We need a ten-pole test switch block for utilities: a row of knife switches that sits under a transformer-rated watt-hour meter, so a technician can test or swap the meter without loosening a wire. Six poles carry three current transformer (CT) pairs, four carry three phase voltages and neutral. A CT must never go open circuit, so it has to be shorted before the meter is cut off, with no extra step to remember. The technician also needs to put an ammeter in series with each CT, using the 3 x 13 mm test plug crews already own, and to hang a clip lead on any terminal. A switch should move with 40 N at most and stay where it's left.

Ratings are 600 V AC, 30 A, 60 Hz and 600 A for one second, to ANSI C12.9 and UL 414, in damp outdoor boxes at -30 to 60 °C. The earthed bracket is flat, with four 1/4 in screws at 219 x 63.5 mm. You have 270 x 105 mm with the switches shut, plus 40 mm behind for open handles. CT wires come in at the rear and meter wires at the front, on #10-32 studs, tightened to 2 N·m with a 3/8 in socket. The existing cover goes over two 1/4-28 studs 219 mm apart on the centreline, tips 92.5 mm above the bracket, each with a 2 mm hole for seal wire. It leaves 75 mm above the bracket. With the cover off, those studs must take a 100 N sideways knock at the tip. Keep the block under 1.4 kg, because it's held up one-handed while the screws are started.

We'll sell 10,000 a year and I want a works cost of about $45. We're a press-work and moulding shop with bench assembly. We have no brazing or welding line, and I won't buy one for this.

**Design reasoning**

**What the CTs and the box demand**

Three things govern the design: a CT circuit that never opens, 30 A through joints that cannot be brazed, and ten poles between fixed mounting screws. The test case for heating is 600 A for one second through the thinnest path. The mechanical cases are 40 N on a handle at either end of its travel, 2 N·m on a terminal and 100 N on a cover stud.

**Ten poles in one row**

Two rows of five would give wide spacing, but one switch with a terminal at each end needs 94 mm over its test ears. Two rows would need about 188 mm, against 105 mm allowed. So all ten stand in one row.

The mounting counterbores leave 219 - 12.7 = 206.3 mm between them. With terminals 14.3 mm wide, the pitch cannot exceed (206.3 - 14.3) / 9 = 21.3 mm. I use 20.6 mm, which leaves 6.3 mm of air between terminals. My working minimum is 6 mm, subject to the UL 414 examination. Grooves 3.5 mm deep between the poles lengthen the surface path.

The voltage poles get walls as well. Tall thin walls moulded into a brittle base would chip, so two separate polycarbonate channels stand under poles 7 and 9. Their four walls part every voltage pole from its neighbours.

**Shorting before breaking**

A double-throw blade with a second jaw behind it would leave the front jaw before reaching the rear one, and the CT would open in between. A loose shorting link relies on memory. Instead, the blades of poles 2, 4 and 6 run through a brass clip halfway along. Shut, the blade lies free in the clip's wide bow. As it rises, its back enters a narrow neck.

At 11° the blade's back is 20 + 22.3 tan 11° + 5.5 / cos 11° = 29.9 mm above the terminal face, past the neck's start at 29.5 mm. Its lower edge leaves the jaw at about 17°. The short is therefore made about 6° early. A tab on the clip stops the blade at 32°, still in the neck.

A copper link runs from the clip to under the rear terminal of the neighbouring pole, so the short joins the two CT wires directly, whatever the neighbour's blade is doing.

**The ammeter jack**

Poles 1, 3 and 5 each have two forked bronze leaves that press together astride the blade. With the blade open they still carry the CT current, and the plug pushed between them puts the ammeter in series. The same leaf serves front and rear, which saves a die.

Each leaf has two fingers of 4.3 x 1 mm, 8.6 mm² together. This is the thinnest path: 600 A gives 70 A/mm², which warms bronze by roughly 160 K in one second.

**A pivot without a braid**

A flexible braid would carry current past the pivot, but without brazing it needs two more clamped joints. Instead, three disc springs under the rivet head press the hinge cheeks on the blade with an estimated 240 N. The same squeeze holds the blade at any angle: 2 x 240 N x 0.15 x 4 mm is about 290 N·mm, against at most 12 N·mm from a blade and handle of under 20 g, even if all of it hung 59 mm out.

The blade is hard copper, 11 x 1.6 mm. At its notch 8.5 x 1.6 = 13.6 mm² remains, or 2.2 A/mm² at 30 A. The jaw is 0.6 mm phosphor bronze, folded into two lips that should press with about 10 N each.

Plain blades open to 144°, where a heel on the blade lands on a lug of the hinge. Folding flat would drive the blade into the rear terminal stud; at 144° the handle clears the rear test ear by about 4 mm.

**Joints made with screws**

Jaws and jack leaves are bronze, but the jaw's terminal is copper and the hinge is brass, so the dearer spring strip is used only where something flexes. Hinges, jaw terminals and clips have drawn, tapped collars for #8-32 screws from below. That replaces brazing and loose nuts on top.

Each terminal stud has a 7 mm square in a pocket of the base, which takes the tightening torque. Its tail ends as little as 5.5 mm above the bracket, so a 0.8 mm self-adhesive polycarbonate sheet closes the underside. Conical washers keep the joints tight as the plastic settles.

**Base and mass**

The base is compression-moulded phenolic. A thermoplastic would mould faster but creep more under 43 clamped joints. Coring the underside removes about 135 cm³, or 0.19 kg. A base with only counterbores for its screws and nuts would bring the block to about 1.4 kg, with no margin.

**Making 10,000 a year**

- Jaws, leaves, clips, hinges, terminals, ears, links and blades are stamped. 100,000 jaws a year pay for a die. Bronze bends have an inside radius of twice the thickness.
- Studs, rivets and terminal nuts are cold headed, which wastes less brass than turning.
- Barriers and nylon handles are injection moulded with draft. One handle mould runs both black and red.
- The cover studs are headed from boron steel, toughened and zinc plated. Clear sleeves sawn from polycarbonate tube insulate them.
- Screws, small nuts, disc springs, lock washers and handle pins are bought in standard sizes.

**Order of assembly**

1. Lay barriers, links and jack leaves on the base.
2. On the bench, fit stud, ear and nut to each terminal, and slide each jaw terminal into its jaw.
3. Pass the shorting blades through their clips. Rivet every blade into its hinge with its springs, then fit and pin the handle.
4. Set these groups on the base and fasten them from below. Tighten jaws and hinges with the blade shut, which lines them up, and each clip with the blade in its neck.
5. Fit cover studs, sleeves and nuts, then stick on the back sheet.

**Check against the brief**

- Shorting before breaking: met by geometry, 11° against about 17°; to be confirmed on each block.
- A CT that never goes open: missed. A hard pull on the handle of pole 2, 4 or 6 could bend the clip's stop and open the circuit.
- 30 A, 600 V and both standards: to be tested. Loss is estimated at 10 W for the block.
- 600 A for one second: about 160 K in the jack leaves by calculation; to be tested.
- Damp and -30 to 60 °C: to be tested. Contacts are nickel plated.
- Handle force: estimated at 10 to 35 N, greased to dry; to be tested. Holding position: met by calculation, 290 against 12 N·mm. Shut, 40 N on the handle's outer corner presses on the jaw's crests with about 40 x 59 / 41 = 58 N; the jaw's stress there is still to be worked out.
- Test plug and clip leads: provided for; plug fit and grip to be tested. A fully open handle stands about 4 mm from its rear ear, so a lead there needs the blade shut or part open.
- Bracket holes: met, 219 x 63.5 mm.
- Room: met, 241.3 x 94 mm shut, against 270 x 105 mm. Open handles reach about 30 mm behind the base, against 40 mm.
- Under the cover: met, 71 mm at the raised poles 7 and 9, against 75 mm. Stud positions, tips and seal holes: met, 219, 92.5 and 2 mm.
- 100 N on a cover stud: about 320 MPa in the thread, half the 640 MPa at which class 8.8 steel yields; the drawing must call for that class, and the base around it is to be tested.
- Terminals: #10-32 and 3/8 in, met; the socket reaches front nuts with the blade open and rear nuts with it shut. At 2 N·m the pockets see about 27 MPa on average where they are shallowest; torque to be tested.
- Mass: met, 1.27 kg against 1.4 kg.
- $45: not costed. The shared leaf and handle tools, headed brass and bought fasteners serve it, but parts, tools and bench time must be priced before release.

Some weak spots stay open. The open stops are estimated to start yielding at about 60 N on the middle of the handle, and sooner if it is pushed at its outer corner, at 60 x 42 / 59 = 43 N. That is too near 40 N for an estimate, so the hinge's lug must be made stronger, then tested. It is worse on poles 2, 4 and 6, where a hard pull could bend the tab or the clip's leg below it, lift the blade out of the neck and open a live CT. Both must be made stronger, and proved by pulling the handle at its outer corner, before the block is released. That corner is 59 mm from the pivot and the tab 28 mm, so 40 N there puts about 85 N on the tab's front edge, and one leg takes it all and is pushed to the rear. Still to be worked out are the hardest pull to allow for and a stop that both legs and the clip's foot can carry, without losing the neck's grip or the gap to the shut blade; the model still has the tab and the leg in their weak form. Making before breaking keeps two gaps within a CT circuit small: 3.3 mm from shut blade to clip and about 5.8 mm from open blade to jaw. Both are under my 6 mm: unless UL 414 proves to allow them, the clip needs a wider bow, a higher neck that still meets the blade before the jaw lets go, and a higher tab. Changing a contact means unscrewing the block and peeling off the back sheet.

design.py (build123d, millimetres) builds the pieces and their assembly, and ends with product, the parts list, where each made piece names the folder of its shop programs. Its other words: bodies: what moves as one, the first standing still; joins: how the copies of a body hold; joints: a tree, each at 0 in the pose drawn; holds_by: the pair that keeps a setting, or hand, or load; flexible: thin and springy; stops: copies that meet at the end of a range; followers: pushed along until they touch; order: each copy with the way it comes from, and how far; show: about six seconds of the product at work; stands: false if it is held, hung or bolted down; mounted: what a wall, door or bench holds; set: formed after fitting; part_of: the larger machine; limbs: a latch, tab or flap that bends as part of its piece; yearly: how many are made in a year; spec: the ratings, loads, sizes and flows of such a product; tools: tool points with their payload.

FILE: design.py
"""Ten-pole meter test switch, 600 V 30 A: three current pairs (test jack and shorting pole) and four voltage poles."""
from math import asin, atan2, cos, degrees, hypot, radians, sin, tan

from build123d import *


# Poles, from the left, and their rows from front to back
PITCH = 20.6
POLES = range(1, 11)
JACK_POLES, SHORTING_POLES, BARRIER_POLES = (1, 3, 5), (2, 4, 6), (7, 9)
CURRENT_POLES, VOLTAGE_POLES = POLES[:6], POLES[6:]
CONTACT_Y, STUD_Y, TERMINAL_END = 17.5, 33, 39.5
STUDS = [(n, y) for y in (-STUD_Y, STUD_Y) for n in POLES]
SCREWS = [(n, y) for y in (-CONTACT_Y, CONTACT_Y) for n in POLES] + [(n, 0) for n in SHORTING_POLES]

# Unified threads, ASME B1.1
STUD_D, STUD_PITCH = 4.83, 0.794  # #10-32 UNF
POST_D, POST_PITCH = 6.35, 0.907  # 1/4-28 UNF
SCREW_D, SCREW_PITCH = 4.17, 0.794  # #8-32 UNC
STUD_HOLE, POST_HOLE, SCREW_HOLE = 5, 6.6, 4.5
CLOSE_HOLE, CLOSE_DRAFT = 4.3, 0.6  # close fit for #8 in base and jaw, which lines each hinge up with its jaw

# Base
BASE_L, BASE_W, BASE_H, BASE_CORNER, BASE_EDGE, DRAFT = 241.3, 92, 19, 7, 2.5, 1
GROOVE_FLOOR, GROOVE_MOUTH, GROOVE_DEPTH, GROOVE_EDGE = 2.6, 3.2, 3.5, 0.8
END_X, MOUNT_Y = 109.5, 31.75
MOUNT_HOLE, MOUNT_BORE, MOUNT_FLOOR = 7.1, 12.7, 7  # for 1/4 in fillister screws, ASME B18.6.3
BOSS_D, BOSS_H = 14, 4
DECK_Z, RIB, RIM, MID_POCKET = 11.5, 4, 5, 14  # cored underside, a pocket under each terminal and clip
END_POCKET, END_POCKET_Y = 12, 15.5
SPOT_D = 10.4  # under a barrier the screw heads and stud nuts lie deeper by its floor
SHEET_T = 0.8  # self-adhesive sheet that shuts the live screws and nuts off from the panel

# Barrier channel
BARRIER_FLOOR, BARRIER_WALL, BARRIER_H, BARRIER_SKIRT, BARRIER_DRAFT = 1.7, 1.9, 33.5, 3.2, 0.6
BARRIER_CHAMFER = (5, 12)

# Terminal channel, alike on jaw terminal and hinge; the wire or lug goes under the test ear
CHANNEL_T, CHANNEL_R = 1.5, 1.2
CHANNEL_W, FLANGE_H, FLANGE_L = 14.3, 10.7, 11.7
FLOOR_W = CHANNEL_W - 2 * (CHANNEL_T + CHANNEL_R)
FLANGE_X = (CHANNEL_W - CHANNEL_T) / 2
FLANGE = [(FLANGE_X, CHANNEL_T / 2), (FLANGE_X, FLANGE_H)]
COLLAR_H = 1.5  # drawn and tapped for the contact screw

# Jaw, drawn empty: the blade spreads its legs
JAW_T, JAW_W, JAW_H, JAW_GAP, JAW_LIP_Z, JAW_RAMP, JAW_LEAN = 0.6, 12.7, 25.5, 0.3, 10, 3.1, 7.5
JAW_SET = 2  # degrees that each root is coined on, for 10 N a lip; the empty lips, which meet, are drawn a little apart
JAW_ROOT, JAW_SPREAD = 2.5, 4  # the legs bend along their length, and are swung from this height by so many degrees at most
JAW_R = 2 * JAW_T  # crests as round as spring bronze needs
JAW_PEAK = JAW_H - JAW_R - JAW_T + (JAW_R + JAW_T / 2) * (tan(radians(135 - JAW_LEAN) / 2) * cos(radians(JAW_LEAN)) + sin(radians(JAW_LEAN)))
LIP_X = (JAW_GAP + JAW_T) / 2
JAW_LEG = [(LIP_X + JAW_RAMP + (JAW_PEAK - JAW_T / 2) * tan(radians(JAW_LEAN)), JAW_T / 2), (LIP_X + JAW_RAMP, JAW_PEAK), (LIP_X, JAW_PEAK - JAW_RAMP), (LIP_X, JAW_LIP_Z)]

# Handle: x along the blade, y up from its foot, z across
HANDLE_H, HANDLE_FOOT, HANDLE_FLARE, HANDLE_THIN, HANDLE_THICK = 24, 14.2, 12, 10, 13.7
HANDLE_WALL, HANDLE_WEB, POCKET_Y = 1.7, 2, (9, 19)
GRIP_Y, GRIP_PITCH, GRIP_RIBS, GRIP_H = 10, 1.5, 8, 0.5
LABEL_W, LABEL_MOUTH, LABEL_LIP, LABEL_DEPTH = 20.6, 18.6, 1.3, 3.2
GANG_Y, GANG_HOLE, GANG_BOSS, GANG_L = 13.8, 3.4, 6.4, 8
WINDOW_Y, WINDOW_W = (2.2, 7.2), 10.4
STRAP_W, SHEATH = 5.5, 1.1  # a strap across the window on each side of the tang, and the wall round its tip
PIN_D, PIN_L, PIN_WALL, PIN_Y = 2.5, 5, 0.5, sum(WINDOW_Y) / 2  # ISO 8752 pin through straps and tang, sunk in the window

# Blade: x from the pivot to the tip, y toward the handle
BLADE_T, BLADE_W, BLADE_L, PIVOT_H, PIVOT_HOLE = 1.6, 11, 36.5, 20, 4.2
NOTCH_X, NOTCH_W, NOTCH_DEPTH, BEVEL_W, BEVEL_ANGLE = 23.5, 6, 2.5, 1.5, 17
HANDLE_Y, TANG_W = 8.7, 6.4
TANG_L, SLOT_L, SHOULDER, TANG_PLAY = 10.2, 10.6, 1.5, 0.05
TANG = [(TANG_W / 2, 0, 0), (TANG_W / 2, TANG_L, 0.8)]
SLOT_W, SLOT_T = TANG_W + 2 * TANG_PLAY, BLADE_T + 2 * TANG_PLAY
SHORTED, OPEN = 32, 144  # degrees above level, with the blade under the clip's tab, and with its heel on the hinge's lug
HEEL_X, HEEL_L, HEEL_H = 1.6, 7.5, 2.4  # the heel's face lies level on the lug
EDGE_Y, PIVOT_ROUND = BLADE_W / 2, 5.4
BLADE_OUTLINE = [
    (-EDGE_Y, EDGE_Y, PIVOT_ROUND), (-EDGE_Y, -EDGE_Y, PIVOT_ROUND),
    (NOTCH_X - NOTCH_W / 2, -EDGE_Y, 0.8), (NOTCH_X - NOTCH_W / 3, NOTCH_DEPTH - EDGE_Y, 2),
    (NOTCH_X + NOTCH_W / 3, NOTCH_DEPTH - EDGE_Y, 2), (NOTCH_X + NOTCH_W / 2, -EDGE_Y, 0.8),
    (BLADE_L, -EDGE_Y, 0.8),
    *[(BLADE_L + x, HANDLE_Y + y, r) for x, y, r in TANG], *[(BLADE_L - x, HANDLE_Y + y, r) for x, y, r in TANG[::-1]],
    (BLADE_L - TANG_W / 2 - SHOULDER, HANDLE_Y, 0.8), (BLADE_L - TANG_W, EDGE_Y, 1.5),
    (HEEL_X + HEEL_L, EDGE_Y, 3), (HEEL_X - HEEL_H / tan(radians(OPEN)), EDGE_Y + HEEL_H, 1), (HEEL_X, EDGE_Y, 0.8)]

# Terminal stud and nut, drawn with no wire; the stud's tail, the contact screw and their lock washers hold each terminal down
STUD_L, THREAD_CHAMFER = 19.7, 0.5
SQUARE_W, SQUARE_H, SQUARE_R, SQUARE_PLAY = 7, 4, 0.5, 0.15  # keys the stud in the base
TAIL_L, TAIL_PLAIN, TAIL_NUT_AF, TAIL_NUT_H = 9.5, 2.5, 8.7, 3.2  # #8-32
NUT_AF, NUT_H, NUT_HEX_H, NUT_COLLAR = 9.5, 11.5, 5.5, 8.5  # for a 3/8 in wrench
SCREW_L, SCREW_HEAD, SCREW_HEAD_H, SCREW_SLOT = 12.7, 8.2, 2.4, 1.3
LOCK_D, LOCK_BORE, LOCK_T, LOCK_H = 9, 4.3, 1, 1.2  # DIN 6796 washer, 1.3 high when free, which takes up the plastics' creep

# Blade angles above level; a shut blade's handle lies on the jaw
JAW_CREST = (2 * CONTACT_Y + JAW_W / 2, JAW_H - JAW_T - PIVOT_H)
SHUT = degrees(atan2(JAW_CREST[1], JAW_CREST[0]) - asin(HANDLE_Y / hypot(*JAW_CREST)))
POSE = dict(zip(POLES, (OPEN, SHORTED, OPEN, SHORTED, OPEN, SHORTED, OPEN, 122, 126, 87)))

# Hinge
CHEEK_X = (BLADE_T + CHANNEL_T) / 2
SILL_H, KNEE_Z, CHEEK_Z = 4.8, 6, 9.5  # cranked cheeks, and the low wall that ties them to the flanges
CHEEK_Y, CHEEK_H = 4.8, PIVOT_H + EDGE_Y  # the rear edge and its lug leave room for a 16 mm socket on the terminal nut
CHEEK = [(FLANGE_X, CHANNEL_T / 2), (FLANGE_X, KNEE_Z), (CHEEK_X, CHEEK_Z), (CHEEK_X, CHEEK_H)]
LUG_Y, LUG_FOOT = CHEEK_Y + CHANNEL_R + CHANNEL_T / 2, 10.7  # the open stop, bent from the right cheek across the slot
LUG_TOP = PIVOT_H + HEEL_X * sin(radians(OPEN)) + EDGE_Y * cos(radians(OPEN))
LUG = [(CHEEK_X, 0), (CHEEK_X, LUG_Y), (-CHEEK_X - CHANNEL_T / 2, LUG_Y)]
CHEEK_EDGE = [(-EDGE_Y, CHEEK_H, PIVOT_ROUND), (EDGE_Y, CHEEK_H, PIVOT_ROUND), (EDGE_Y, PIVOT_H - 1, 0), (CHEEK_Y, LUG_TOP + CHANNEL_T, 0)]
WASHER_D, WASHER_BORE, WASHER_T = 10, 4.2, 0.5
WASHERS, STACK_H = 3, 1.8  # disc springs in series, 2.25 high when free, squeeze the cheeks on the blade with 240 N
RIVET_D, RIVET_HEAD, RIVET_TAIL, RIVET_CROWN = 4, (7, 1.6), (4.6, 0.5), 1
TENON_D, TENON_HOLE = 3, 3.15  # the rivet's shoulder seats on the right cheek and sets the springs' height
TENON_BORE, TENON_SOLID = 2.2, 1  # semi-tubular: the end rolls over at 1.5 kN
RIVET_BODY = STACK_H + CHANNEL_T + BLADE_T

# Jack leaf, as (y, z) from the middle of the jack; its heel is left LEAF_SET degrees more open than it sits, so that it presses on its fellow
LEAF_T, LEAF_R, LEAF_W, LEAF_SLOT, LEAF_H, LEAF_SET = 1, 2, 13.2, 4.6, 37.5, 2.5
LEAF_HEEL_Y, LEAF_CROWN, LEAF_END = 8.6, (7.1, 1.1), CONTACT_Y + JAW_W / 2
LEAF_TOUCH_Z, LEAF_TIP_Z, LEAF_SLOT_Z, LEAF_SLOT_R = 28, 16, 9, 2  # inner lips, root of the fork and its radius
LEAF = [(LEAF_END, LEAF_T / 2), (LEAF_HEEL_Y, LEAF_T / 2), (LEAF_CROWN[0], LEAF_H), (LEAF_CROWN[1], LEAF_H), (LEAF_T / 2, LEAF_TOUCH_Z), (LEAF_T / 2, LEAF_TIP_Z)]

# Shorting link, from the clip across to the jack pole; its arm runs back under that hinge, so that the short lies straight across the two rear terminals
LINK_T, LINK_W, LINK_FRONT, SEAT_PLAY = 1.5, 9.5, -2, 0.2
LINK_OUTLINE = [(LINK_W / 2, LINK_W / 2, 1), (LINK_W / 2 - PITCH, LINK_W / 2, 1), (LINK_W / 2 - PITCH, LEAF_END, 1), (-LINK_W / 2 - PITCH, LEAF_END, 1),
                (-LINK_W / 2 - PITCH, LINK_FRONT, 8), (-LINK_W - LINK_FRONT, LINK_FRONT, 1), (-LINK_W / 2, -LINK_W / 2, 1), (LINK_W / 2, -LINK_W / 2, 1)]
LINK_HOLES = [(0, 0), (-PITCH, CONTACT_Y)]
TRENCH_W, RELIEF = 12, 0.3  # the base stands clear of clip and jack hinge, for creepage and so that their screws bear on the link alone

# Shorting clip, of the hinges' strip; its legs are bent on by CLIP_SET degrees and squeeze the blade with 12 N
CLIP_W, CLIP_BOW_Z, CLIP_NECK_Z, CLIP_H, CLIP_SET = 9.5, 25.5, 30.5, 37.3, 1
# Its right leg leans away above the neck, so that the blade stops under the flat of the tab
TAB_W, TAB_L, TAB_Y, TAB_LEAN, NECK_IN = 4, 7.5, -1.25, 6, 0.1
TAB_Z = LEAF_T + PIVOT_H + (CONTACT_Y - TAB_Y + TAB_W / 2) * tan(radians(SHORTED)) + EDGE_Y / cos(radians(SHORTED))
TAB_KNEE_Z = TAB_Z + CHANNEL_T / 2 - CHANNEL_T * tan(radians(TAB_LEAN))
TAB_KNEE_X = CHEEK_X - NECK_IN + (TAB_KNEE_Z - CLIP_NECK_Z) * tan(radians(TAB_LEAN))
CLIP = [(-CHEEK_X, CLIP_H), (-CHEEK_X, CLIP_NECK_Z), (-FLANGE_X, CLIP_BOW_Z), (-FLANGE_X, CHANNEL_T / 2), (FLANGE_X, CHANNEL_T / 2), (FLANGE_X, CLIP_BOW_Z),
        (CHEEK_X - NECK_IN, CLIP_NECK_Z), (TAB_KNEE_X, TAB_KNEE_Z), (TAB_KNEE_X - TAB_L, TAB_KNEE_Z + TAB_L * tan(radians(TAB_LEAN)))]

# Test ear, as (y, z) from its stud
EAR_T, EAR_R, EAR_W, EAR_L, EAR_ANGLE, EAR_FOOT = 1, 1, 11, 18.2, 63, 5.3
EAR_NECK, EAR_HOLE, EAR_HOLE_DOWN, EAR_CORNER = 2, 4.2, 4.3, 1.5
EAR_GROOVE_W, EAR_GROOVE_DEPTH = 1.4, 0.2  # coined grooves, in which a test clip's teeth catch
EAR_GROOVES = [(-3.8, EAR_HOLE_DOWN, 1.8), (3.8, EAR_HOLE_DOWN, 1.8), (0, 8, 9.4)]  # (x, down from the tip, length); they stop short of hole and edges
EAR = [(-EAR_FOOT, EAR_T / 2), (EAR_FOOT, EAR_T / 2), (EAR_FOOT + EAR_L * cos(radians(EAR_ANGLE)), EAR_T / 2 + EAR_L * sin(radians(EAR_ANGLE)))]

# Cover stud, sleeve and nut
POST_TOP, POST_THREAD_Z, POST_TIP_D, POST_TIP_L, SEAL_HOLE, SEAL_DOWN = 92.5, 47.5, 5, 5, 2, 2.7
POST_AF, POST_HEAD_H = 11.1, 4  # hexagon head in the underside
POST_L = POST_TOP - DECK_Z
SLEEVE_D, SLEEVE_WALL, SLEEVE_L = 9.5, 1.3, 41.5
JAM_AF, JAM_H = 11.1, 4

STANDING = (Align.CENTER, Align.CENTER, Align.MIN)
HANGING = (Align.CENTER, Align.CENTER, Align.MAX)


def pole_x(n):
    return (n - (len(POLES) + 1) / 2) * PITCH


def lift(n):
    return BARRIER_FLOOR if n in BARRIER_POLES else 0


def seat(n, y=0, z=0):
    """A place on pole n, from the face that its terminals stand on."""
    return Pos(pole_x(n), y, BASE_H + lift(n) + z)


def pivot(n):
    """The frame of blade n: x toward its tip, z along the rivet to the left."""
    return seat(n, CONTACT_Y, PIVOT_H) * Plane((0, 0, 0), x_dir=(0, -1, 0), z_dir=(-1, 0, 0)).location * Rot(0, 0, POSE[n])


def both_sides(half):
    """A right half and its mirror image, as one row of corners from left to right."""
    return [(-x, *rest) for x, *rest in half[::-1]] + half


def rounded(corners):
    """The face inside corners (x, y, radius)."""
    with BuildSketch() as face:
        with BuildLine():
            Polyline([corner[:2] for corner in corners], close=True)
        make_face()
        for x, y, radius in corners:
            if radius:
                fillet(face.vertices().sort_by_distance((x, y, 0))[0], radius)
    return face.sketch


def bent(path, thickness, radius):
    """The section of a strip whose middle follows path, bent to an inside radius at each corner."""
    with BuildSketch() as section:
        with BuildLine():
            FilletPolyline(path, radius=radius + thickness / 2)
        trace(line_width=thickness)
    return section.sketch


def hexagon(across_flats, height):
    """A hexagon on z = 0 with its corners chamfered at 30 degrees."""
    flat, drop = across_flats / 2 - 0.1, 1.2 * tan(radians(30))
    with BuildPart() as nut:
        with BuildSketch():
            RegularPolygon(across_flats / 2, 6, major_radius=False)
        extrude(amount=height)
        with BuildSketch(Plane.XZ):
            Polygon((0, 0), (flat, 0), (flat + 1.2, drop), (flat + 1.2, height - drop), (flat, height), (0, height), align=None)
        revolve(mode=Mode.INTERSECT)
    return nut.part


def collared(contact):
    """A contact with a tapped collar drawn up from its floor at the origin."""
    with BuildPart() as tapped:
        add(contact)
        Cylinder((SCREW_D + CHANNEL_T) / 2, CHANNEL_T + COLLAR_H, align=STANDING)
        Cylinder(SCREW_D / 2, CHANNEL_T + COLLAR_H, align=STANDING, mode=Mode.SUBTRACT)
    return tapped.part


def make_jaw_terminal():
    """A terminal channel about its contact screw, the stud toward +y."""
    end = TERMINAL_END - CONTACT_Y
    with BuildPart() as terminal:
        with BuildSketch(Plane.XZ.offset(-end)):
            add(bent(both_sides(FLANGE), CHANNEL_T, CHANNEL_R))
        extrude(amount=FLANGE_L)
        with Locations((0, (end - EDGE_Y) / 2)):
            Box(FLOOR_W, end + EDGE_Y, CHANNEL_T, align=STANDING)
        with Locations((0, STUD_Y - CONTACT_Y)):
            Hole(STUD_HOLE / 2)
    return collared(terminal.part)


def make_base():
    top, deck, underside = Plane.XY.offset(BASE_H), Plane.XY.offset(DECK_Z), Plane.XY.offset(SHEET_T)
    ends = [(-END_X, 0), (END_X, 0)]
    pocket_l = BASE_W / 2 - RIM - RIB - MID_POCKET / 2
    with BuildPart() as base:
        with BuildSketch(underside):
            RectangleRounded(BASE_L, BASE_W, BASE_CORNER)
        extrude(amount=BASE_H - SHEET_T, taper=2 * DRAFT)
        fillet(base.edges().group_by(Axis.Z)[-1], BASE_EDGE)
        with BuildSketch(top), Locations(ends):
            Circle(BOSS_D / 2)
        extrude(amount=BOSS_H, taper=2 * DRAFT)
        fillet(base.edges().group_by(Axis.Z)[-1], 1.2)
        # Creepage grooves between the poles
        with BuildSketch(Plane.XZ), Locations((0, BASE_H)), GridLocations(PITCH, 0, len(POLES) - 1, 1):
            add(rounded(both_sides([(GROOVE_FLOOR / 2, -GROOVE_DEPTH, 0.5), (GROOVE_MOUTH / 2, 0, GROOVE_EDGE), (GROOVE_MOUTH, 0, 0), (GROOVE_MOUTH, 1, 0)])))
        extrude(amount=BASE_W, both=True, mode=Mode.SUBTRACT)
        # Seats of the jaws, jack leaves and links, and pockets for the studs' squares
        with BuildSketch(top), Locations((0, -CONTACT_Y)):
            Rectangle((len(POLES) - 1) * PITCH + CHANNEL_W, JAW_W + 2 * SEAT_PLAY)
        extrude(amount=-JAW_T, mode=Mode.SUBTRACT)
        for side, depth in ((-1, JAW_T + LEAF_T), (1, LEAF_T + LINK_T)):
            with BuildSketch(top), Locations([(pole_x(n), side * (LEAF_END + LEAF_CROWN[0] + LEAF_T / 2) / 2) for n in JACK_POLES]):
                Rectangle(LEAF_W + 2 * SEAT_PLAY, LEAF_END - LEAF_CROWN[0] - LEAF_T / 2 + 2 * SEAT_PLAY)
            extrude(amount=-depth, mode=Mode.SUBTRACT)
        with BuildSketch(top), Locations([(pole_x(n), 0) for n in SHORTING_POLES]):
            add(rounded(LINK_OUTLINE))
            offset(amount=SEAT_PLAY)
            Rectangle(PITCH, TRENCH_W)
        extrude(amount=LEAF_T + LINK_T, dir=(0, 0, -1), mode=Mode.SUBTRACT)
        with Locations([seat(n, (LEAF_END + TERMINAL_END) / 2) for n in JACK_POLES]):
            Box(LEAF_W + 2 * SEAT_PLAY, TERMINAL_END - LEAF_END + 2 * SEAT_PLAY, RELIEF, align=HANGING, mode=Mode.SUBTRACT)
        for n in POLES:
            with BuildSketch(seat(n)), GridLocations(0, 2 * STUD_Y, 1, 2):
                Rectangle(SQUARE_W + 2 * SQUARE_PLAY, SQUARE_W + 2 * SQUARE_PLAY)
            extrude(amount=-SQUARE_H, taper=DRAFT, mode=Mode.SUBTRACT)
        # Cored underside
        with BuildSketch(underside):
            with GridLocations(PITCH, MID_POCKET + 2 * RIB + pocket_l, len(POLES), 2):
                RectangleRounded(PITCH - RIB, pocket_l, 2)
            with GridLocations(PITCH, 0, len(POLES), 1):
                RectangleRounded(PITCH - RIB, MID_POCKET, 2)
            with GridLocations(2 * END_X, 2 * END_POCKET_Y, 2, 2):
                RectangleRounded(END_POCKET, END_POCKET, 2)
            with Locations(ends):
                RegularPolygon(POST_AF / 2 + 2 * SEAT_PLAY, 6, major_radius=False)
        extrude(amount=DECK_Z - SHEET_T, taper=DRAFT, mode=Mode.SUBTRACT)
        with BuildSketch(deck), Locations([(pole_x(n), y) for n, y in SCREWS + STUDS if lift(n)]):
            Circle(SPOT_D / 2)
        extrude(amount=BARRIER_FLOOR, taper=2 * DRAFT, mode=Mode.SUBTRACT)
        # Mounting holes, and the holes of cover studs and contact screws
        with BuildSketch(top), GridLocations(2 * END_X, 2 * MOUNT_Y, 2, 2):
            Circle(MOUNT_BORE / 2)
        extrude(amount=MOUNT_FLOOR - BASE_H, taper=DRAFT, mode=Mode.SUBTRACT)
        with BuildSketch(underside), GridLocations(2 * END_X, 2 * MOUNT_Y, 2, 2):
            Circle(MOUNT_HOLE / 2)
        extrude(amount=MOUNT_FLOOR, taper=-DRAFT, mode=Mode.SUBTRACT)
        with BuildSketch(deck), Locations(ends):
            Circle(POST_HOLE / 2)
        extrude(amount=BASE_H, taper=-DRAFT, mode=Mode.SUBTRACT)
        with BuildSketch(deck), Locations([(pole_x(n), y) for n, y in SCREWS + STUDS]):
            Circle(CLOSE_HOLE / 2)
        extrude(amount=BASE_H, taper=-CLOSE_DRAFT, mode=Mode.SUBTRACT)
    return base.part


def make_back_sheet():
    with BuildPart() as sheet:
        with BuildSketch():
            RectangleRounded(BASE_L, BASE_W, BASE_CORNER)
        extrude(amount=SHEET_T)
        with GridLocations(2 * END_X, 2 * MOUNT_Y, 2, 2):
            Hole(MOUNT_HOLE / 2)
    return sheet.part


def make_barrier():
    half, root, slope = BASE_W / 2 - 0.5, BARRIER_WALL / 2, tan(radians(BARRIER_DRAFT))
    crest, hem = root - BARRIER_H * slope, root - BARRIER_SKIRT * tan(radians(3 * DRAFT))
    run, drop = BARRIER_CHAMFER
    x = PITCH / 2
    with BuildPart() as barrier:
        with BuildSketch(Plane.XZ):
            add(rounded(both_sides([(x - root, 0, 1.5), (x - hem, -BARRIER_SKIRT, 0.5), (x + hem, -BARRIER_SKIRT, 0.5), (x + root, 0, 0),
                                    (x + crest, BARRIER_H, 0), (x - crest, BARRIER_H, 0), (x - root, BARRIER_FLOOR, 0.6)])))
        extrude(amount=half, both=True)
        with BuildSketch(Plane.YZ):
            Polygon((half, BARRIER_H - drop), (half, BARRIER_H), (half - run, BARRIER_H), align=None)
            mirror(about=Plane.YZ)
        extrude(amount=PITCH, both=True, mode=Mode.SUBTRACT)
        # The jaw's seat, and holes for screws and studs
        with Locations((0, -CONTACT_Y)):
            Box(CHANNEL_W, JAW_W, JAW_T, align=HANGING)
        with Locations((0, -CONTACT_Y, BARRIER_FLOOR)):
            Box(CHANNEL_W, JAW_W + 2 * SEAT_PLAY, JAW_T, align=HANGING, mode=Mode.SUBTRACT)
        with GridLocations(0, 2 * CONTACT_Y, 1, 2):
            Hole(SCREW_HOLE / 2)
        with GridLocations(0, 2 * STUD_Y, 1, 2):
            Box(SQUARE_W + 2 * SEAT_PLAY, SQUARE_W + 2 * SEAT_PLAY, BARRIER_FLOOR, align=STANDING, mode=Mode.SUBTRACT)
    return barrier.part


def make_jaw():
    with BuildPart() as jaw:
        with BuildSketch(Plane.XZ):
            add(bent(both_sides(JAW_LEG), JAW_T, JAW_R))
        extrude(amount=JAW_W / 2, both=True)
        Cylinder(CLOSE_HOLE / 2, JAW_T, align=STANDING, mode=Mode.SUBTRACT)
    return jaw.part


def make_hinge():
    end = TERMINAL_END - CONTACT_Y
    with BuildPart() as hinge:
        with BuildSketch(Plane.XZ):
            add(bent(both_sides(CHEEK), CHANNEL_T, CHANNEL_R))
        extrude(amount=BLADE_W, both=True)
        with BuildSketch(Plane.YZ):
            add(rounded([(-EDGE_Y, 0, 0), *CHEEK_EDGE, (CHEEK_Y, 0, 0)]))
        extrude(amount=CHANNEL_W, both=True, mode=Mode.INTERSECT)
        with BuildSketch(Plane.XY.offset(LUG_FOOT)):
            add(bent(LUG, CHANNEL_T, CHANNEL_R))
        extrude(amount=LUG_TOP - LUG_FOOT, dir=(0, 0, 1))
        # The terminal's flanges, and the low wall between them and the cheeks
        for start, stop, height in ((CHEEK_Y, end - FLANGE_L, SILL_H), (end - FLANGE_L, end, FLANGE_H)):
            with BuildSketch(Plane.XZ.offset(-stop)):
                add(bent(both_sides([FLANGE[0], (FLANGE_X, height)]), CHANNEL_T, CHANNEL_R))
            extrude(amount=stop - start)
        with Locations((0, STUD_Y - CONTACT_Y)):
            Hole(STUD_HOLE / 2)
        for side, hole in ((-1, PIVOT_HOLE), (1, TENON_HOLE)):
            with BuildSketch(Plane.YZ), Locations((0, PIVOT_H)):
                Circle(hole / 2)
            extrude(amount=side * CHANNEL_W, mode=Mode.SUBTRACT)
    return collared(hinge.part)


def make_blade():
    face, land = BLADE_T / 2, BLADE_T / 2 - BEVEL_W * tan(radians(BEVEL_ANGLE))
    with BuildPart() as blade:
        with BuildSketch():
            add(rounded(BLADE_OUTLINE))
            Circle(PIVOT_HOLE / 2, mode=Mode.SUBTRACT)
            with Locations((BLADE_L, HANDLE_Y + PIN_Y)):
                Circle(PIN_D / 2, mode=Mode.SUBTRACT)
        extrude(amount=face, both=True)
        # Entry bevels from the notch to the tip
        with BuildSketch(Plane.YZ.offset(NOTCH_X)):
            Polygon((-EDGE_Y, land), (BEVEL_W - EDGE_Y, face), (-EDGE_Y, face), align=None)
            mirror(about=Plane.XZ)
        extrude(amount=BLADE_L, dir=(1, 0, 0), mode=Mode.SUBTRACT)
    return blade.part


def flank(y):
    """Half the handle's length at height y."""
    return HANDLE_FOOT / 2 + y * tan(radians(HANDLE_FLARE))


def make_handle():
    ribs = [(flank(y := GRIP_Y + k * GRIP_PITCH / 2) + GRIP_H * (k % 2), y, 0.4 * (k % 2)) for k in range(2 * GRIP_RIBS + 1)]
    bead, lip = flank(HANDLE_H) + GRIP_H, HANDLE_H - LABEL_LIP
    with BuildPart() as handle:
        with BuildSketch():
            add(rounded(both_sides([(flank(0), 0, 2), *ribs, (bead, lip, 0.4), (bead, HANDLE_H, 1), (LABEL_MOUTH / 2, HANDLE_H, 0.4),
                                    (LABEL_MOUTH / 2, lip, 0), (LABEL_W / 2, lip, 0), (LABEL_W / 2, lip - 1, 0), (0.2 * LABEL_W, HANDLE_H - LABEL_DEPTH, 20)])))
        extrude(amount=HANDLE_THICK / 2, dir=(0, 0, 1))
        draft(handle.faces().filter_by(Plane.XY, reverse=True), Plane.XY, DRAFT)
        with BuildSketch(Plane.XY.offset(HANDLE_WEB / 2)):
            add(rounded(both_sides([(flank(y) - HANDLE_WALL, y, 1) for y in POCKET_Y])))
        extrude(amount=HANDLE_THICK / 2, dir=(0, 0, 1), taper=-DRAFT, mode=Mode.SUBTRACT)
        with Locations((0, (WINDOW_Y[1] + SLOT_L + SHEATH) / 2)):
            Box(SLOT_W + 2 * SHEATH, SLOT_L + SHEATH - WINDOW_Y[1], SLOT_T / 2 + SHEATH, align=STANDING)
        # Boss for an optional gang bar, and the window with the straps that take the pin
        with BuildSketch(), Locations((0, GANG_Y)):
            Circle(GANG_BOSS / 2)
        extrude(amount=GANG_L / 2, taper=DRAFT)
        with BuildSketch():
            with Locations((0, sum(WINDOW_Y) / 2)):
                Rectangle(WINDOW_W, WINDOW_Y[1] - WINDOW_Y[0])
            with Locations((0, GANG_Y)):
                Circle(GANG_HOLE / 2)
        extrude(amount=HANDLE_THICK / 2, taper=-DRAFT, mode=Mode.SUBTRACT)
        with Locations((0, PIN_Y)):
            Box(STRAP_W, WINDOW_Y[1], PIN_L / 2, align=STANDING)
            Hole(PIN_D / 2)
        with BuildSketch(Plane.YZ):
            Polygon((0, HANDLE_THIN / 2), (HANDLE_H, HANDLE_THICK / 2), (0, HANDLE_THICK), align=None)
        extrude(amount=HANDLE_H, both=True, mode=Mode.SUBTRACT)
        mirror(about=Plane.XY)
        with Locations((0, SLOT_L / 2)):
            Box(SLOT_W, SLOT_L, SLOT_T, mode=Mode.SUBTRACT)
    return handle.part


def make_shorting_clip():
    with BuildPart() as clip:
        with BuildSketch(Plane.XZ):
            add(bent(CLIP, CHANNEL_T, CHANNEL_R))
        extrude(amount=CLIP_W / 2, both=True)
        with BuildSketch(Plane.XY.offset(CLIP_H)):
            Rectangle(CHANNEL_W, CHANNEL_W)
            with Locations((0, TAB_Y)):
                Rectangle(CHANNEL_W, TAB_W, mode=Mode.SUBTRACT)
        extrude(amount=TAB_L, mode=Mode.SUBTRACT)
    return collared(clip.part)


def make_jack_leaf():
    with BuildPart() as leaf:
        with BuildSketch(Plane.YZ):
            add(bent(LEAF, LEAF_T, LEAF_R))
        extrude(amount=LEAF_W / 2, both=True)
        with BuildSketch(Plane.XZ), Locations((0, LEAF_SLOT_Z + LEAF_H / 2)):
            RectangleRounded(LEAF_SLOT, LEAF_H, LEAF_SLOT_R)
        extrude(amount=CONTACT_Y, both=True, mode=Mode.SUBTRACT)
        with Locations((0, CONTACT_Y)):
            Hole(SCREW_HOLE / 2)
    return leaf.part


def make_shorting_link():
    with BuildPart() as link:
        with BuildSketch():
            add(rounded(LINK_OUTLINE))
        extrude(amount=LINK_T, dir=(0, 0, 1))
        with Locations(LINK_HOLES):
            Hole(SCREW_HOLE / 2)
    return link.part


def make_test_ear():
    tab = Plane((0, *EAR[-1])).rotated((EAR_ANGLE, 0, 0))
    with BuildPart() as ear:
        with BuildSketch(Plane.YZ):
            add(bent(EAR, EAR_T, EAR_R))
        extrude(amount=FLOOR_W / 2, both=True)
        with BuildSketch(tab):
            add(rounded(both_sides([(FLOOR_W / 2, EAR_NECK - EAR_L, 0), (EAR_W / 2, 2 * EAR_NECK - EAR_L, 0), (EAR_W / 2, 0, 0)])))
        extrude(amount=EAR_T / 2, both=True)
        fillet(ear.edges().filter_by(Axis(tab.origin, tab.z_dir)).group_by(Axis.Z)[-1], EAR_CORNER)
        with BuildSketch(tab), Locations((0, -EAR_HOLE_DOWN)):
            Circle(EAR_HOLE / 2)
        extrude(amount=EAR_T, both=True, mode=Mode.SUBTRACT)
        with BuildSketch(tab.offset(EAR_T / 2)):
            for x, down, length in EAR_GROOVES:
                with Locations((x, -down)):
                    Rectangle(length, EAR_GROOVE_W)
        extrude(amount=-EAR_GROOVE_DEPTH, mode=Mode.SUBTRACT)
        Hole(STUD_HOLE / 2)
    return ear.part


def make_terminal_stud():
    with BuildPart() as stud:
        Cylinder(STUD_D / 2, STUD_L, align=STANDING)
        chamfer(stud.edges().sort_by(Axis.Z)[-1], THREAD_CHAMFER)
        Cylinder(SCREW_D / 2, SQUARE_H + TAIL_L, align=HANGING)
        chamfer(stud.edges().sort_by(Axis.Z)[0], THREAD_CHAMFER)
        with BuildSketch():
            RectangleRounded(SQUARE_W, SQUARE_W, SQUARE_R)
        extrude(amount=-SQUARE_H)
    return stud.part


def make_terminal_nut():
    with BuildPart() as nut:
        Cylinder(NUT_COLLAR / 2, NUT_H - NUT_HEX_H, align=STANDING)
        with Locations((0, 0, NUT_H - NUT_HEX_H)):
            add(hexagon(NUT_AF, NUT_HEX_H))
        Hole(STUD_D / 2)
    return nut.part


def make_pivot_rivet():
    with BuildPart() as rivet:
        Cylinder(RIVET_HEAD[0] / 2, RIVET_HEAD[1], align=STANDING)
        fillet(rivet.edges().sort_by(Axis.Z)[-1], RIVET_CROWN)
        Cylinder(RIVET_D / 2, RIVET_BODY, align=HANGING)
        Cylinder(TENON_D / 2, RIVET_BODY + CHANNEL_T, align=HANGING)
        with Locations((0, 0, -RIVET_BODY - CHANNEL_T)):
            Cylinder(RIVET_TAIL[0] / 2, RIVET_TAIL[1], align=HANGING)
        with Locations((0, 0, -RIVET_BODY - TENON_SOLID)):
            Cylinder(TENON_BORE / 2, TENON_D, align=HANGING, mode=Mode.SUBTRACT)
    return rivet.part


def make_cover_stud():
    shank = POST_L - POST_TIP_L
    with BuildPart() as stud:
        Cylinder(POST_D / 2, shank, align=STANDING)
        chamfer(stud.edges().sort_by(Axis.Z)[-1], THREAD_CHAMFER)
        Cylinder(POST_TIP_D / 2, POST_L, align=STANDING)
        with BuildSketch():
            RegularPolygon(POST_AF / 2, 6, major_radius=False)
        extrude(amount=-POST_HEAD_H)
        with BuildSketch(Plane.YZ), Locations((0, POST_L - SEAL_DOWN)):
            Circle(SEAL_HOLE / 2)
        extrude(amount=POST_D, both=True, mode=Mode.SUBTRACT)
    return stud.part


def make_stud_sleeve():
    with BuildPart() as sleeve:
        Cylinder(SLEEVE_D / 2, SLEEVE_L, align=STANDING)
        Hole(SLEEVE_D / 2 - SLEEVE_WALL)
    return sleeve.part


def make_cone_washer(outside, bore, thickness, height):
    with BuildPart() as washer:
        with BuildSketch(Plane.XZ):
            Polygon((outside / 2, 0), (outside / 2, thickness), (bore / 2, height), (bore / 2, height - thickness), align=None)
        revolve()
    return washer.part


def make_contact_screw():
    with BuildPart() as screw:
        Cylinder(SCREW_HEAD / 2, SCREW_HEAD_H, align=STANDING)
        fillet(screw.edges().sort_by(Axis.Z)[-1], 1.5)
        with Locations((0, 0, SCREW_HEAD_H)):
            Box(SCREW_HEAD, SCREW_SLOT, SCREW_SLOT, align=HANGING, mode=Mode.SUBTRACT)
        Cylinder(SCREW_D / 2, SCREW_L, align=HANGING)
    return screw.part


def make_hex_nut(across_flats, height, bore):
    with BuildPart() as nut:
        add(hexagon(across_flats, height))
        Hole(bore / 2)
    return nut.part


def make_handle_pin():
    with BuildPart() as pin:
        Cylinder(PIN_D / 2, PIN_L)
        Hole(PIN_D / 2 - PIN_WALL)
    return pin.part


if __name__ == "__main__":
    base, barrier, jaw, terminal, hinge = make_base(), make_barrier(), make_jaw(), make_jaw_terminal(), make_hinge()
    blade, handle, pin, rivet = make_blade(), make_handle(), make_handle_pin(), make_pivot_rivet()
    disc_h = STACK_H / WASHERS
    washer, lock = make_cone_washer(WASHER_D, WASHER_BORE, WASHER_T, disc_h), make_cone_washer(LOCK_D, LOCK_BORE, LOCK_T, LOCK_H)
    clip, leaf, link, ear = make_shorting_clip(), make_jack_leaf(), make_shorting_link(), make_test_ear()
    stud, nut, screw, tail_nut = make_terminal_stud(), make_terminal_nut(), make_contact_screw(), make_hex_nut(TAIL_NUT_AF, TAIL_NUT_H, SCREW_D)
    post, sleeve, jam_nut, sheet = make_cover_stud(), make_stud_sleeve(), make_hex_nut(JAM_AF, JAM_H, POST_D), make_back_sheet()
    forward, over = Rot(0, 0, 180), Rot(180, 0, 0)
    stack = [Pos(0, 0, BLADE_T / 2 + CHANNEL_T + (k + k % 2) * disc_h) * Rot(180 * k, 0, 0) for k in range(WASHERS)]
    heads, tails = ([seat(n, y, DECK_Z - BASE_H) * over for n, y in row] for row in (SCREWS, STUDS))
    terminals = [seat(n, -STUD_Y) * forward for n in POLES] + [seat(n, STUD_Y) for n in POLES]
    assembly = Compound(children=[
        Pos(0, 0, 0) * base,  # Base-1
        *[Pos(pole_x(n), 0, BASE_H) * barrier for n in BARRIER_POLES],  # Barrier
        *[seat(n, -CONTACT_Y, -JAW_T) * jaw for n in POLES],  # Jaw
        *[seat(n, -CONTACT_Y) * forward * terminal for n in POLES],  # Jaw terminal
        *[seat(n, CONTACT_Y) * hinge for n in POLES],  # Hinge
        *[pivot(n) * blade for n in POLES],  # Blade
        *[pivot(n) * Pos(BLADE_L, HANDLE_Y) * handle for n in CURRENT_POLES],  # Black handle
        *[pivot(n) * Pos(BLADE_L, HANDLE_Y) * handle for n in VOLTAGE_POLES],  # Red handle
        *[pivot(n) * Pos(BLADE_L, HANDLE_Y + PIN_Y) * pin for n in POLES],  # Handle pin
        *[pivot(n) * place * washer for n in POLES for place in stack],  # Spring washer
        *[pivot(n) * Pos(0, 0, BLADE_T / 2 + CHANNEL_T + STACK_H) * rivet for n in POLES],  # Pivot rivet
        *[seat(n, 0, -LEAF_T) * clip for n in SHORTING_POLES],  # Shorting clip
        *[seat(n, 0, -LEAF_T - LINK_T) * link for n in SHORTING_POLES],  # Shorting link
        *[seat(n, 0, -JAW_T - LEAF_T) * forward * leaf for n in JACK_POLES],  # Jack leaf
        *[seat(n, 0, -LEAF_T) * leaf for n in JACK_POLES],  # Jack leaf
        *[place * stud for place in terminals],  # Terminal stud
        *[place * Pos(0, 0, CHANNEL_T) * ear for place in terminals],  # Test ear
        *[place * Pos(0, 0, CHANNEL_T + EAR_T) * nut for place in terminals],  # Terminal nut
        *[place * lock for place in heads + tails],  # Lock washer
        *[place * Pos(0, 0, LOCK_H) * screw for place in heads],  # Contact screw
        *[place * Pos(0, 0, LOCK_H) * tail_nut for place in tails],  # Stud nut
        *[Pos(x, 0, DECK_Z) * Rot(0, 0, turn) * post for x, turn in ((-END_X, 0), (END_X, 60))],  # Cover stud
        *[Pos(x, 0, BASE_H + BOSS_H) * sleeve for x in (-END_X, END_X)],  # Stud sleeve
        *[Pos(x, 0, BASE_H + BOSS_H + SLEEVE_L) * jam_nut for x in (-END_X, END_X)],  # Sleeve nut
        Pos(0, 0, 0) * sheet,  # Back sheet-1
    ])


def copies(name, count):
    return [f"{name}-{k + 1}" for k in range(count)]


def handle_of(n):
    return f"Black handle-{n}" if n in CURRENT_POLES else f"Red handle-{n - len(CURRENT_POLES)}"


def thread(male, d, pitch, start, end):
    return [{"male": male, "d": d, "pitch": pitch, "from": [0, 0, start], "to": [0, 0, end]}]


def travel(n):
    return [SHUT - POSE[n], (SHORTED if n in SHORTING_POLES else OPEN) - POSE[n]]


def put(name, way, travel=25):
    return {"put": [name], "from": way, "travel": travel}


def fitting(n):
    """The jaw and the switch of pole n are built on the bench, set on the base and fastened from below; the screws are last tightened with the blade shut."""
    c, s = cos(radians(POSE[n])), sin(radians(POSE[n]))
    front, rear = ([put(f"Terminal stud-{k}", DOWN), put(f"Test ear-{k}", UP), put(f"Terminal nut-{k}", UP)] for k in (n, n + len(POLES)))
    cheeks = [put(f"Hinge-{n}", BACK, 30), *rear]
    if n in SHORTING_POLES:
        switch = [put(f"Shorting clip-{n // 2}", UP), {"put": [f"Blade-{n}"], "path": [[0, 0, -2 * HEEL_H], [0, -50 * c, 50 * s]]}, *cheeks]
    else:
        switch = [*cheeks, put(f"Blade-{n}", [0, -c, s], 50)]
    springs = [put(f"Spring washer-{(n - 1) * WASHERS + k + 1}", LEFT) for k in range(WASHERS)]
    return [{"group": f"jaw {n}", "steps": [put(f"Jaw-{n}", UP), put(f"Jaw terminal-{n}", FRONT), *front]},
            put(f"@jaw {n}", UP, 60),
            {"group": f"switch {n}", "steps": [*switch, *springs, put(f"Pivot rivet-{n}", LEFT), put(handle_of(n), [0, s, c]), put(f"Handle pin-{n}", LEFT)]},
            put(f"@switch {n}", UP, 80),
            *[{"put": [f"{name}-{k + 1}" for k, (pole, _) in enumerate(places) if pole == n], "from": DOWN, "travel": 30}
              for name, places in (("Lock washer", SCREWS + STUDS), ("Stud nut", STUDS), ("Contact screw", SCREWS))]]


UP, DOWN, FRONT, BACK, LEFT = [0, 0, 1], [0, 0, -1], [0, -1, 0], [0, 1, 0], [-1, 0, 0]
LEGS = [(f"jaw {n} {hand} leg", n, side) for n in POLES for hand, side in (("left", -1), ("right", 1))]
TAPPED = thread(False, SCREW_D, SCREW_PITCH, 0, CHANNEL_T + COLLAR_H)
product = {
    "name": "Ten-pole meter test switch",
    "yearly": 10000,
    "pieces": {
        "Base": {"folder": "base", "material": "bakelite", "finish": "#242220 plastic"},
        "Barrier": {"folder": "barrier", "material": "PC V0", "finish": "#242220 plastic"},
        "Back sheet": {"folder": "back_sheet", "material": "PC V0", "finish": "#242220 plastic"},
        "Jaw": {"folder": "jaw", "material": "phosphor bronze", "finish": "nickel", "flexible": True},
        # Terminals, hinges and clips are of half-hard strip (H02: copper yields at 250 MPa, brass at 360), blades of hard (H04, 300 MPa); the grades' names leave the temper out
        "Jaw terminal": {"folder": "jaw_terminal", "material": "copper ETP", "finish": "nickel", "threads": TAPPED},
        "Hinge": {"folder": "hinge", "material": "brass C260", "finish": "nickel", "threads": TAPPED},
        "Blade": {"folder": "blade", "material": "copper ETP", "finish": "nickel"},
        "Black handle": {"folder": "handle", "material": "PA6 V0", "finish": "black plastic"},
        "Red handle": {"folder": "handle", "material": "PA6 V0", "finish": "#d02a22 plastic"},
        "Pivot rivet": {"folder": "pivot_rivet", "material": "brass C260", "finish": "nickel", "set": True},
        "Shorting clip": {"folder": "shorting_clip", "material": "brass C260", "finish": "nickel", "threads": TAPPED},
        "Shorting link": {"folder": "shorting_link", "material": "copper ETP", "finish": "nickel"},
        "Jack leaf": {"folder": "jack_leaf", "material": "phosphor bronze", "finish": "nickel"},
        "Terminal stud": {"folder": "terminal_stud", "material": "brass C260", "finish": "nickel",
                          "threads": thread(True, STUD_D, STUD_PITCH, CHANNEL_T, STUD_L) + thread(True, SCREW_D, SCREW_PITCH, -SQUARE_H - TAIL_PLAIN, -SQUARE_H - TAIL_L)},
        "Test ear": {"folder": "test_ear", "material": "brass C260", "finish": "nickel"},
        "Terminal nut": {"folder": "terminal_nut", "material": "brass C260", "finish": "nickel", "threads": thread(False, STUD_D, STUD_PITCH, 0, NUT_H)},
        "Cover stud": {"folder": "cover_stud", "material": "bolt steel 23MnB4", "finish": "zinc steel", "threads": thread(True, POST_D, POST_PITCH, POST_THREAD_Z - DECK_Z, POST_L - POST_TIP_L)},
        "Stud sleeve": {"folder": "stud_sleeve", "material": "PC", "finish": "clear"},
        "Spring washer": {"bought": "disc spring washer 10 x 4.2 x 0.5, free height 0.75", "material": "spring steel", "finish": "zinc steel", "flexible": True},
        "Lock washer": {"bought": "conical spring washer DIN 6796, size 4", "material": "spring steel", "finish": "zinc steel"},
        "Handle pin": {"bought": "slotted spring pin 2.5 x 5, ISO 8752", "material": "stainless spring steel 301", "finish": "stainless steel"},  # 2.8 across when free; drawn shut
        "Contact screw": {"bought": "pan head machine screw #8-32 x 1/2 in, ASME B18.6.3", "material": "brass C260", "finish": "nickel", "threads": thread(True, SCREW_D, SCREW_PITCH, 0, -SCREW_L)},
        "Stud nut": {"bought": "hex machine screw nut #8-32, ASME B18.2.2", "material": "brass C260", "finish": "nickel", "threads": thread(False, SCREW_D, SCREW_PITCH, 0, TAIL_NUT_H)},
        "Sleeve nut": {"bought": "hex jam nut 1/4-28, ASME B18.2.2", "material": "cold-heading steel C10C", "finish": "zinc steel", "threads": thread(False, POST_D, POST_PITCH, 0, JAM_H)},
    },
    "bodies": {"frame": ["Base-1"], **{f"blade {n}": [f"Blade-{n}", handle_of(n), f"Handle pin-{n}"] for n in POLES}},
    "joins": [["Back sheet-1", "Base-1", "glue"]] + [join for n in POLES for join in (
        [f"Handle pin-{n}", f"Blade-{n}", "press"], [f"Handle pin-{n}", handle_of(n), "press"], [f"Pivot rivet-{n}", f"Hinge-{n}", "stake"])],
    "joints": [{"name": f"pole {n}", "type": "hinge", "on": "frame", "moves": f"blade {n}", "at": list(pivot(n).position), "axis": [-1, 0, 0],
                "range": travel(n), "holds_by": [f"Hinge-{n}", f"Blade-{n}"]} for n in POLES],
    "stops": [stop for n in POLES for stop in (
        {"joint": f"pole {n}", "at": travel(n)[0], "between": [handle_of(n), f"jaw {n} left leg"]},
        {"joint": f"pole {n}", "at": travel(n)[1], "between": [f"Blade-{n}", f"Shorting clip-{n // 2}" if n in SHORTING_POLES else f"Hinge-{n}"]})],
    "limbs": [{"name": name, "of": f"Jaw-{n}", "box": [[min(0, side * CHANNEL_W), -JAW_W, JAW_ROOT], [max(0, side * CHANNEL_W), JAW_W, JAW_PEAK]],
               "at": list((seat(n, -CONTACT_Y, JAW_ROOT - JAW_T) * Pos(side * JAW_LEG[0][0], 0)).position), "axis": [0, side, 0], "range": [0, JAW_SPREAD]} for name, n, side in LEGS],
    "followers": [{"joint": name, "between": [name, f"Blade-{n}"], "toward": -1} for name, n, _ in LEGS],
    "order": [
        {"put": ["Base-1"]},
        *[{"put": names, "from": UP, "travel": 60} for names in (
            copies("Barrier", 2), copies("Shorting link", 3), copies("Jack leaf", 6)[:3], copies("Jack leaf", 6)[3:])],
        *[step for n in POLES for step in fitting(n)],
        {"put": copies("Cover stud", 2), "from": DOWN, "travel": 100},
        {"put": copies("Stud sleeve", 2), "from": UP, "travel": 80},
        {"put": copies("Sleeve nut", 2), "from": UP, "travel": 35},
        put("Back sheet-1", DOWN),
    ],
    "show": [
        {"move": {f"pole {n}": travel(n)[0] for n in JACK_POLES}, "seconds": 1.2},
        {"move": {f"pole {n}": travel(n)[0] for n in VOLTAGE_POLES}, "seconds": 1.2},
        {"move": {f"pole {n}": travel(n)[0] for n in SHORTING_POLES}, "seconds": 0.8},
        {"move": {f"pole {n}": 0 for n in SHORTING_POLES}, "seconds": 0.8},
        {"move": {f"pole {n}": 0 for n in VOLTAGE_POLES}, "seconds": 1.2},
        {"move": {f"pole {n}": 0 for n in JACK_POLES}, "seconds": 1.2},
    ],
    "stands": False,
    "mounted": ["Base-1"],
    "part_of": "transformer-rated meter socket",
    # The loss is that of the shut blades; the current transformers are wired to the rear studs, the meter to the front ones
    "spec": {"volts": 600, "amps": 30, "hz": 60, "ka": 0.6, "watts_lost": 10, "cooling": "AN", "grams": 1270, "size": [BASE_L, None, None],
             "swap": {"pull": UP, "grip": "Base-1", "release": "mounting screws", "live": False, "tools": True},
             "mates": [["Terminal stud-1", "stud #10-32"], ["Cover stud-1", "1/4-28"], ["Base-1", "holes 219 x 63.5"]]},
}
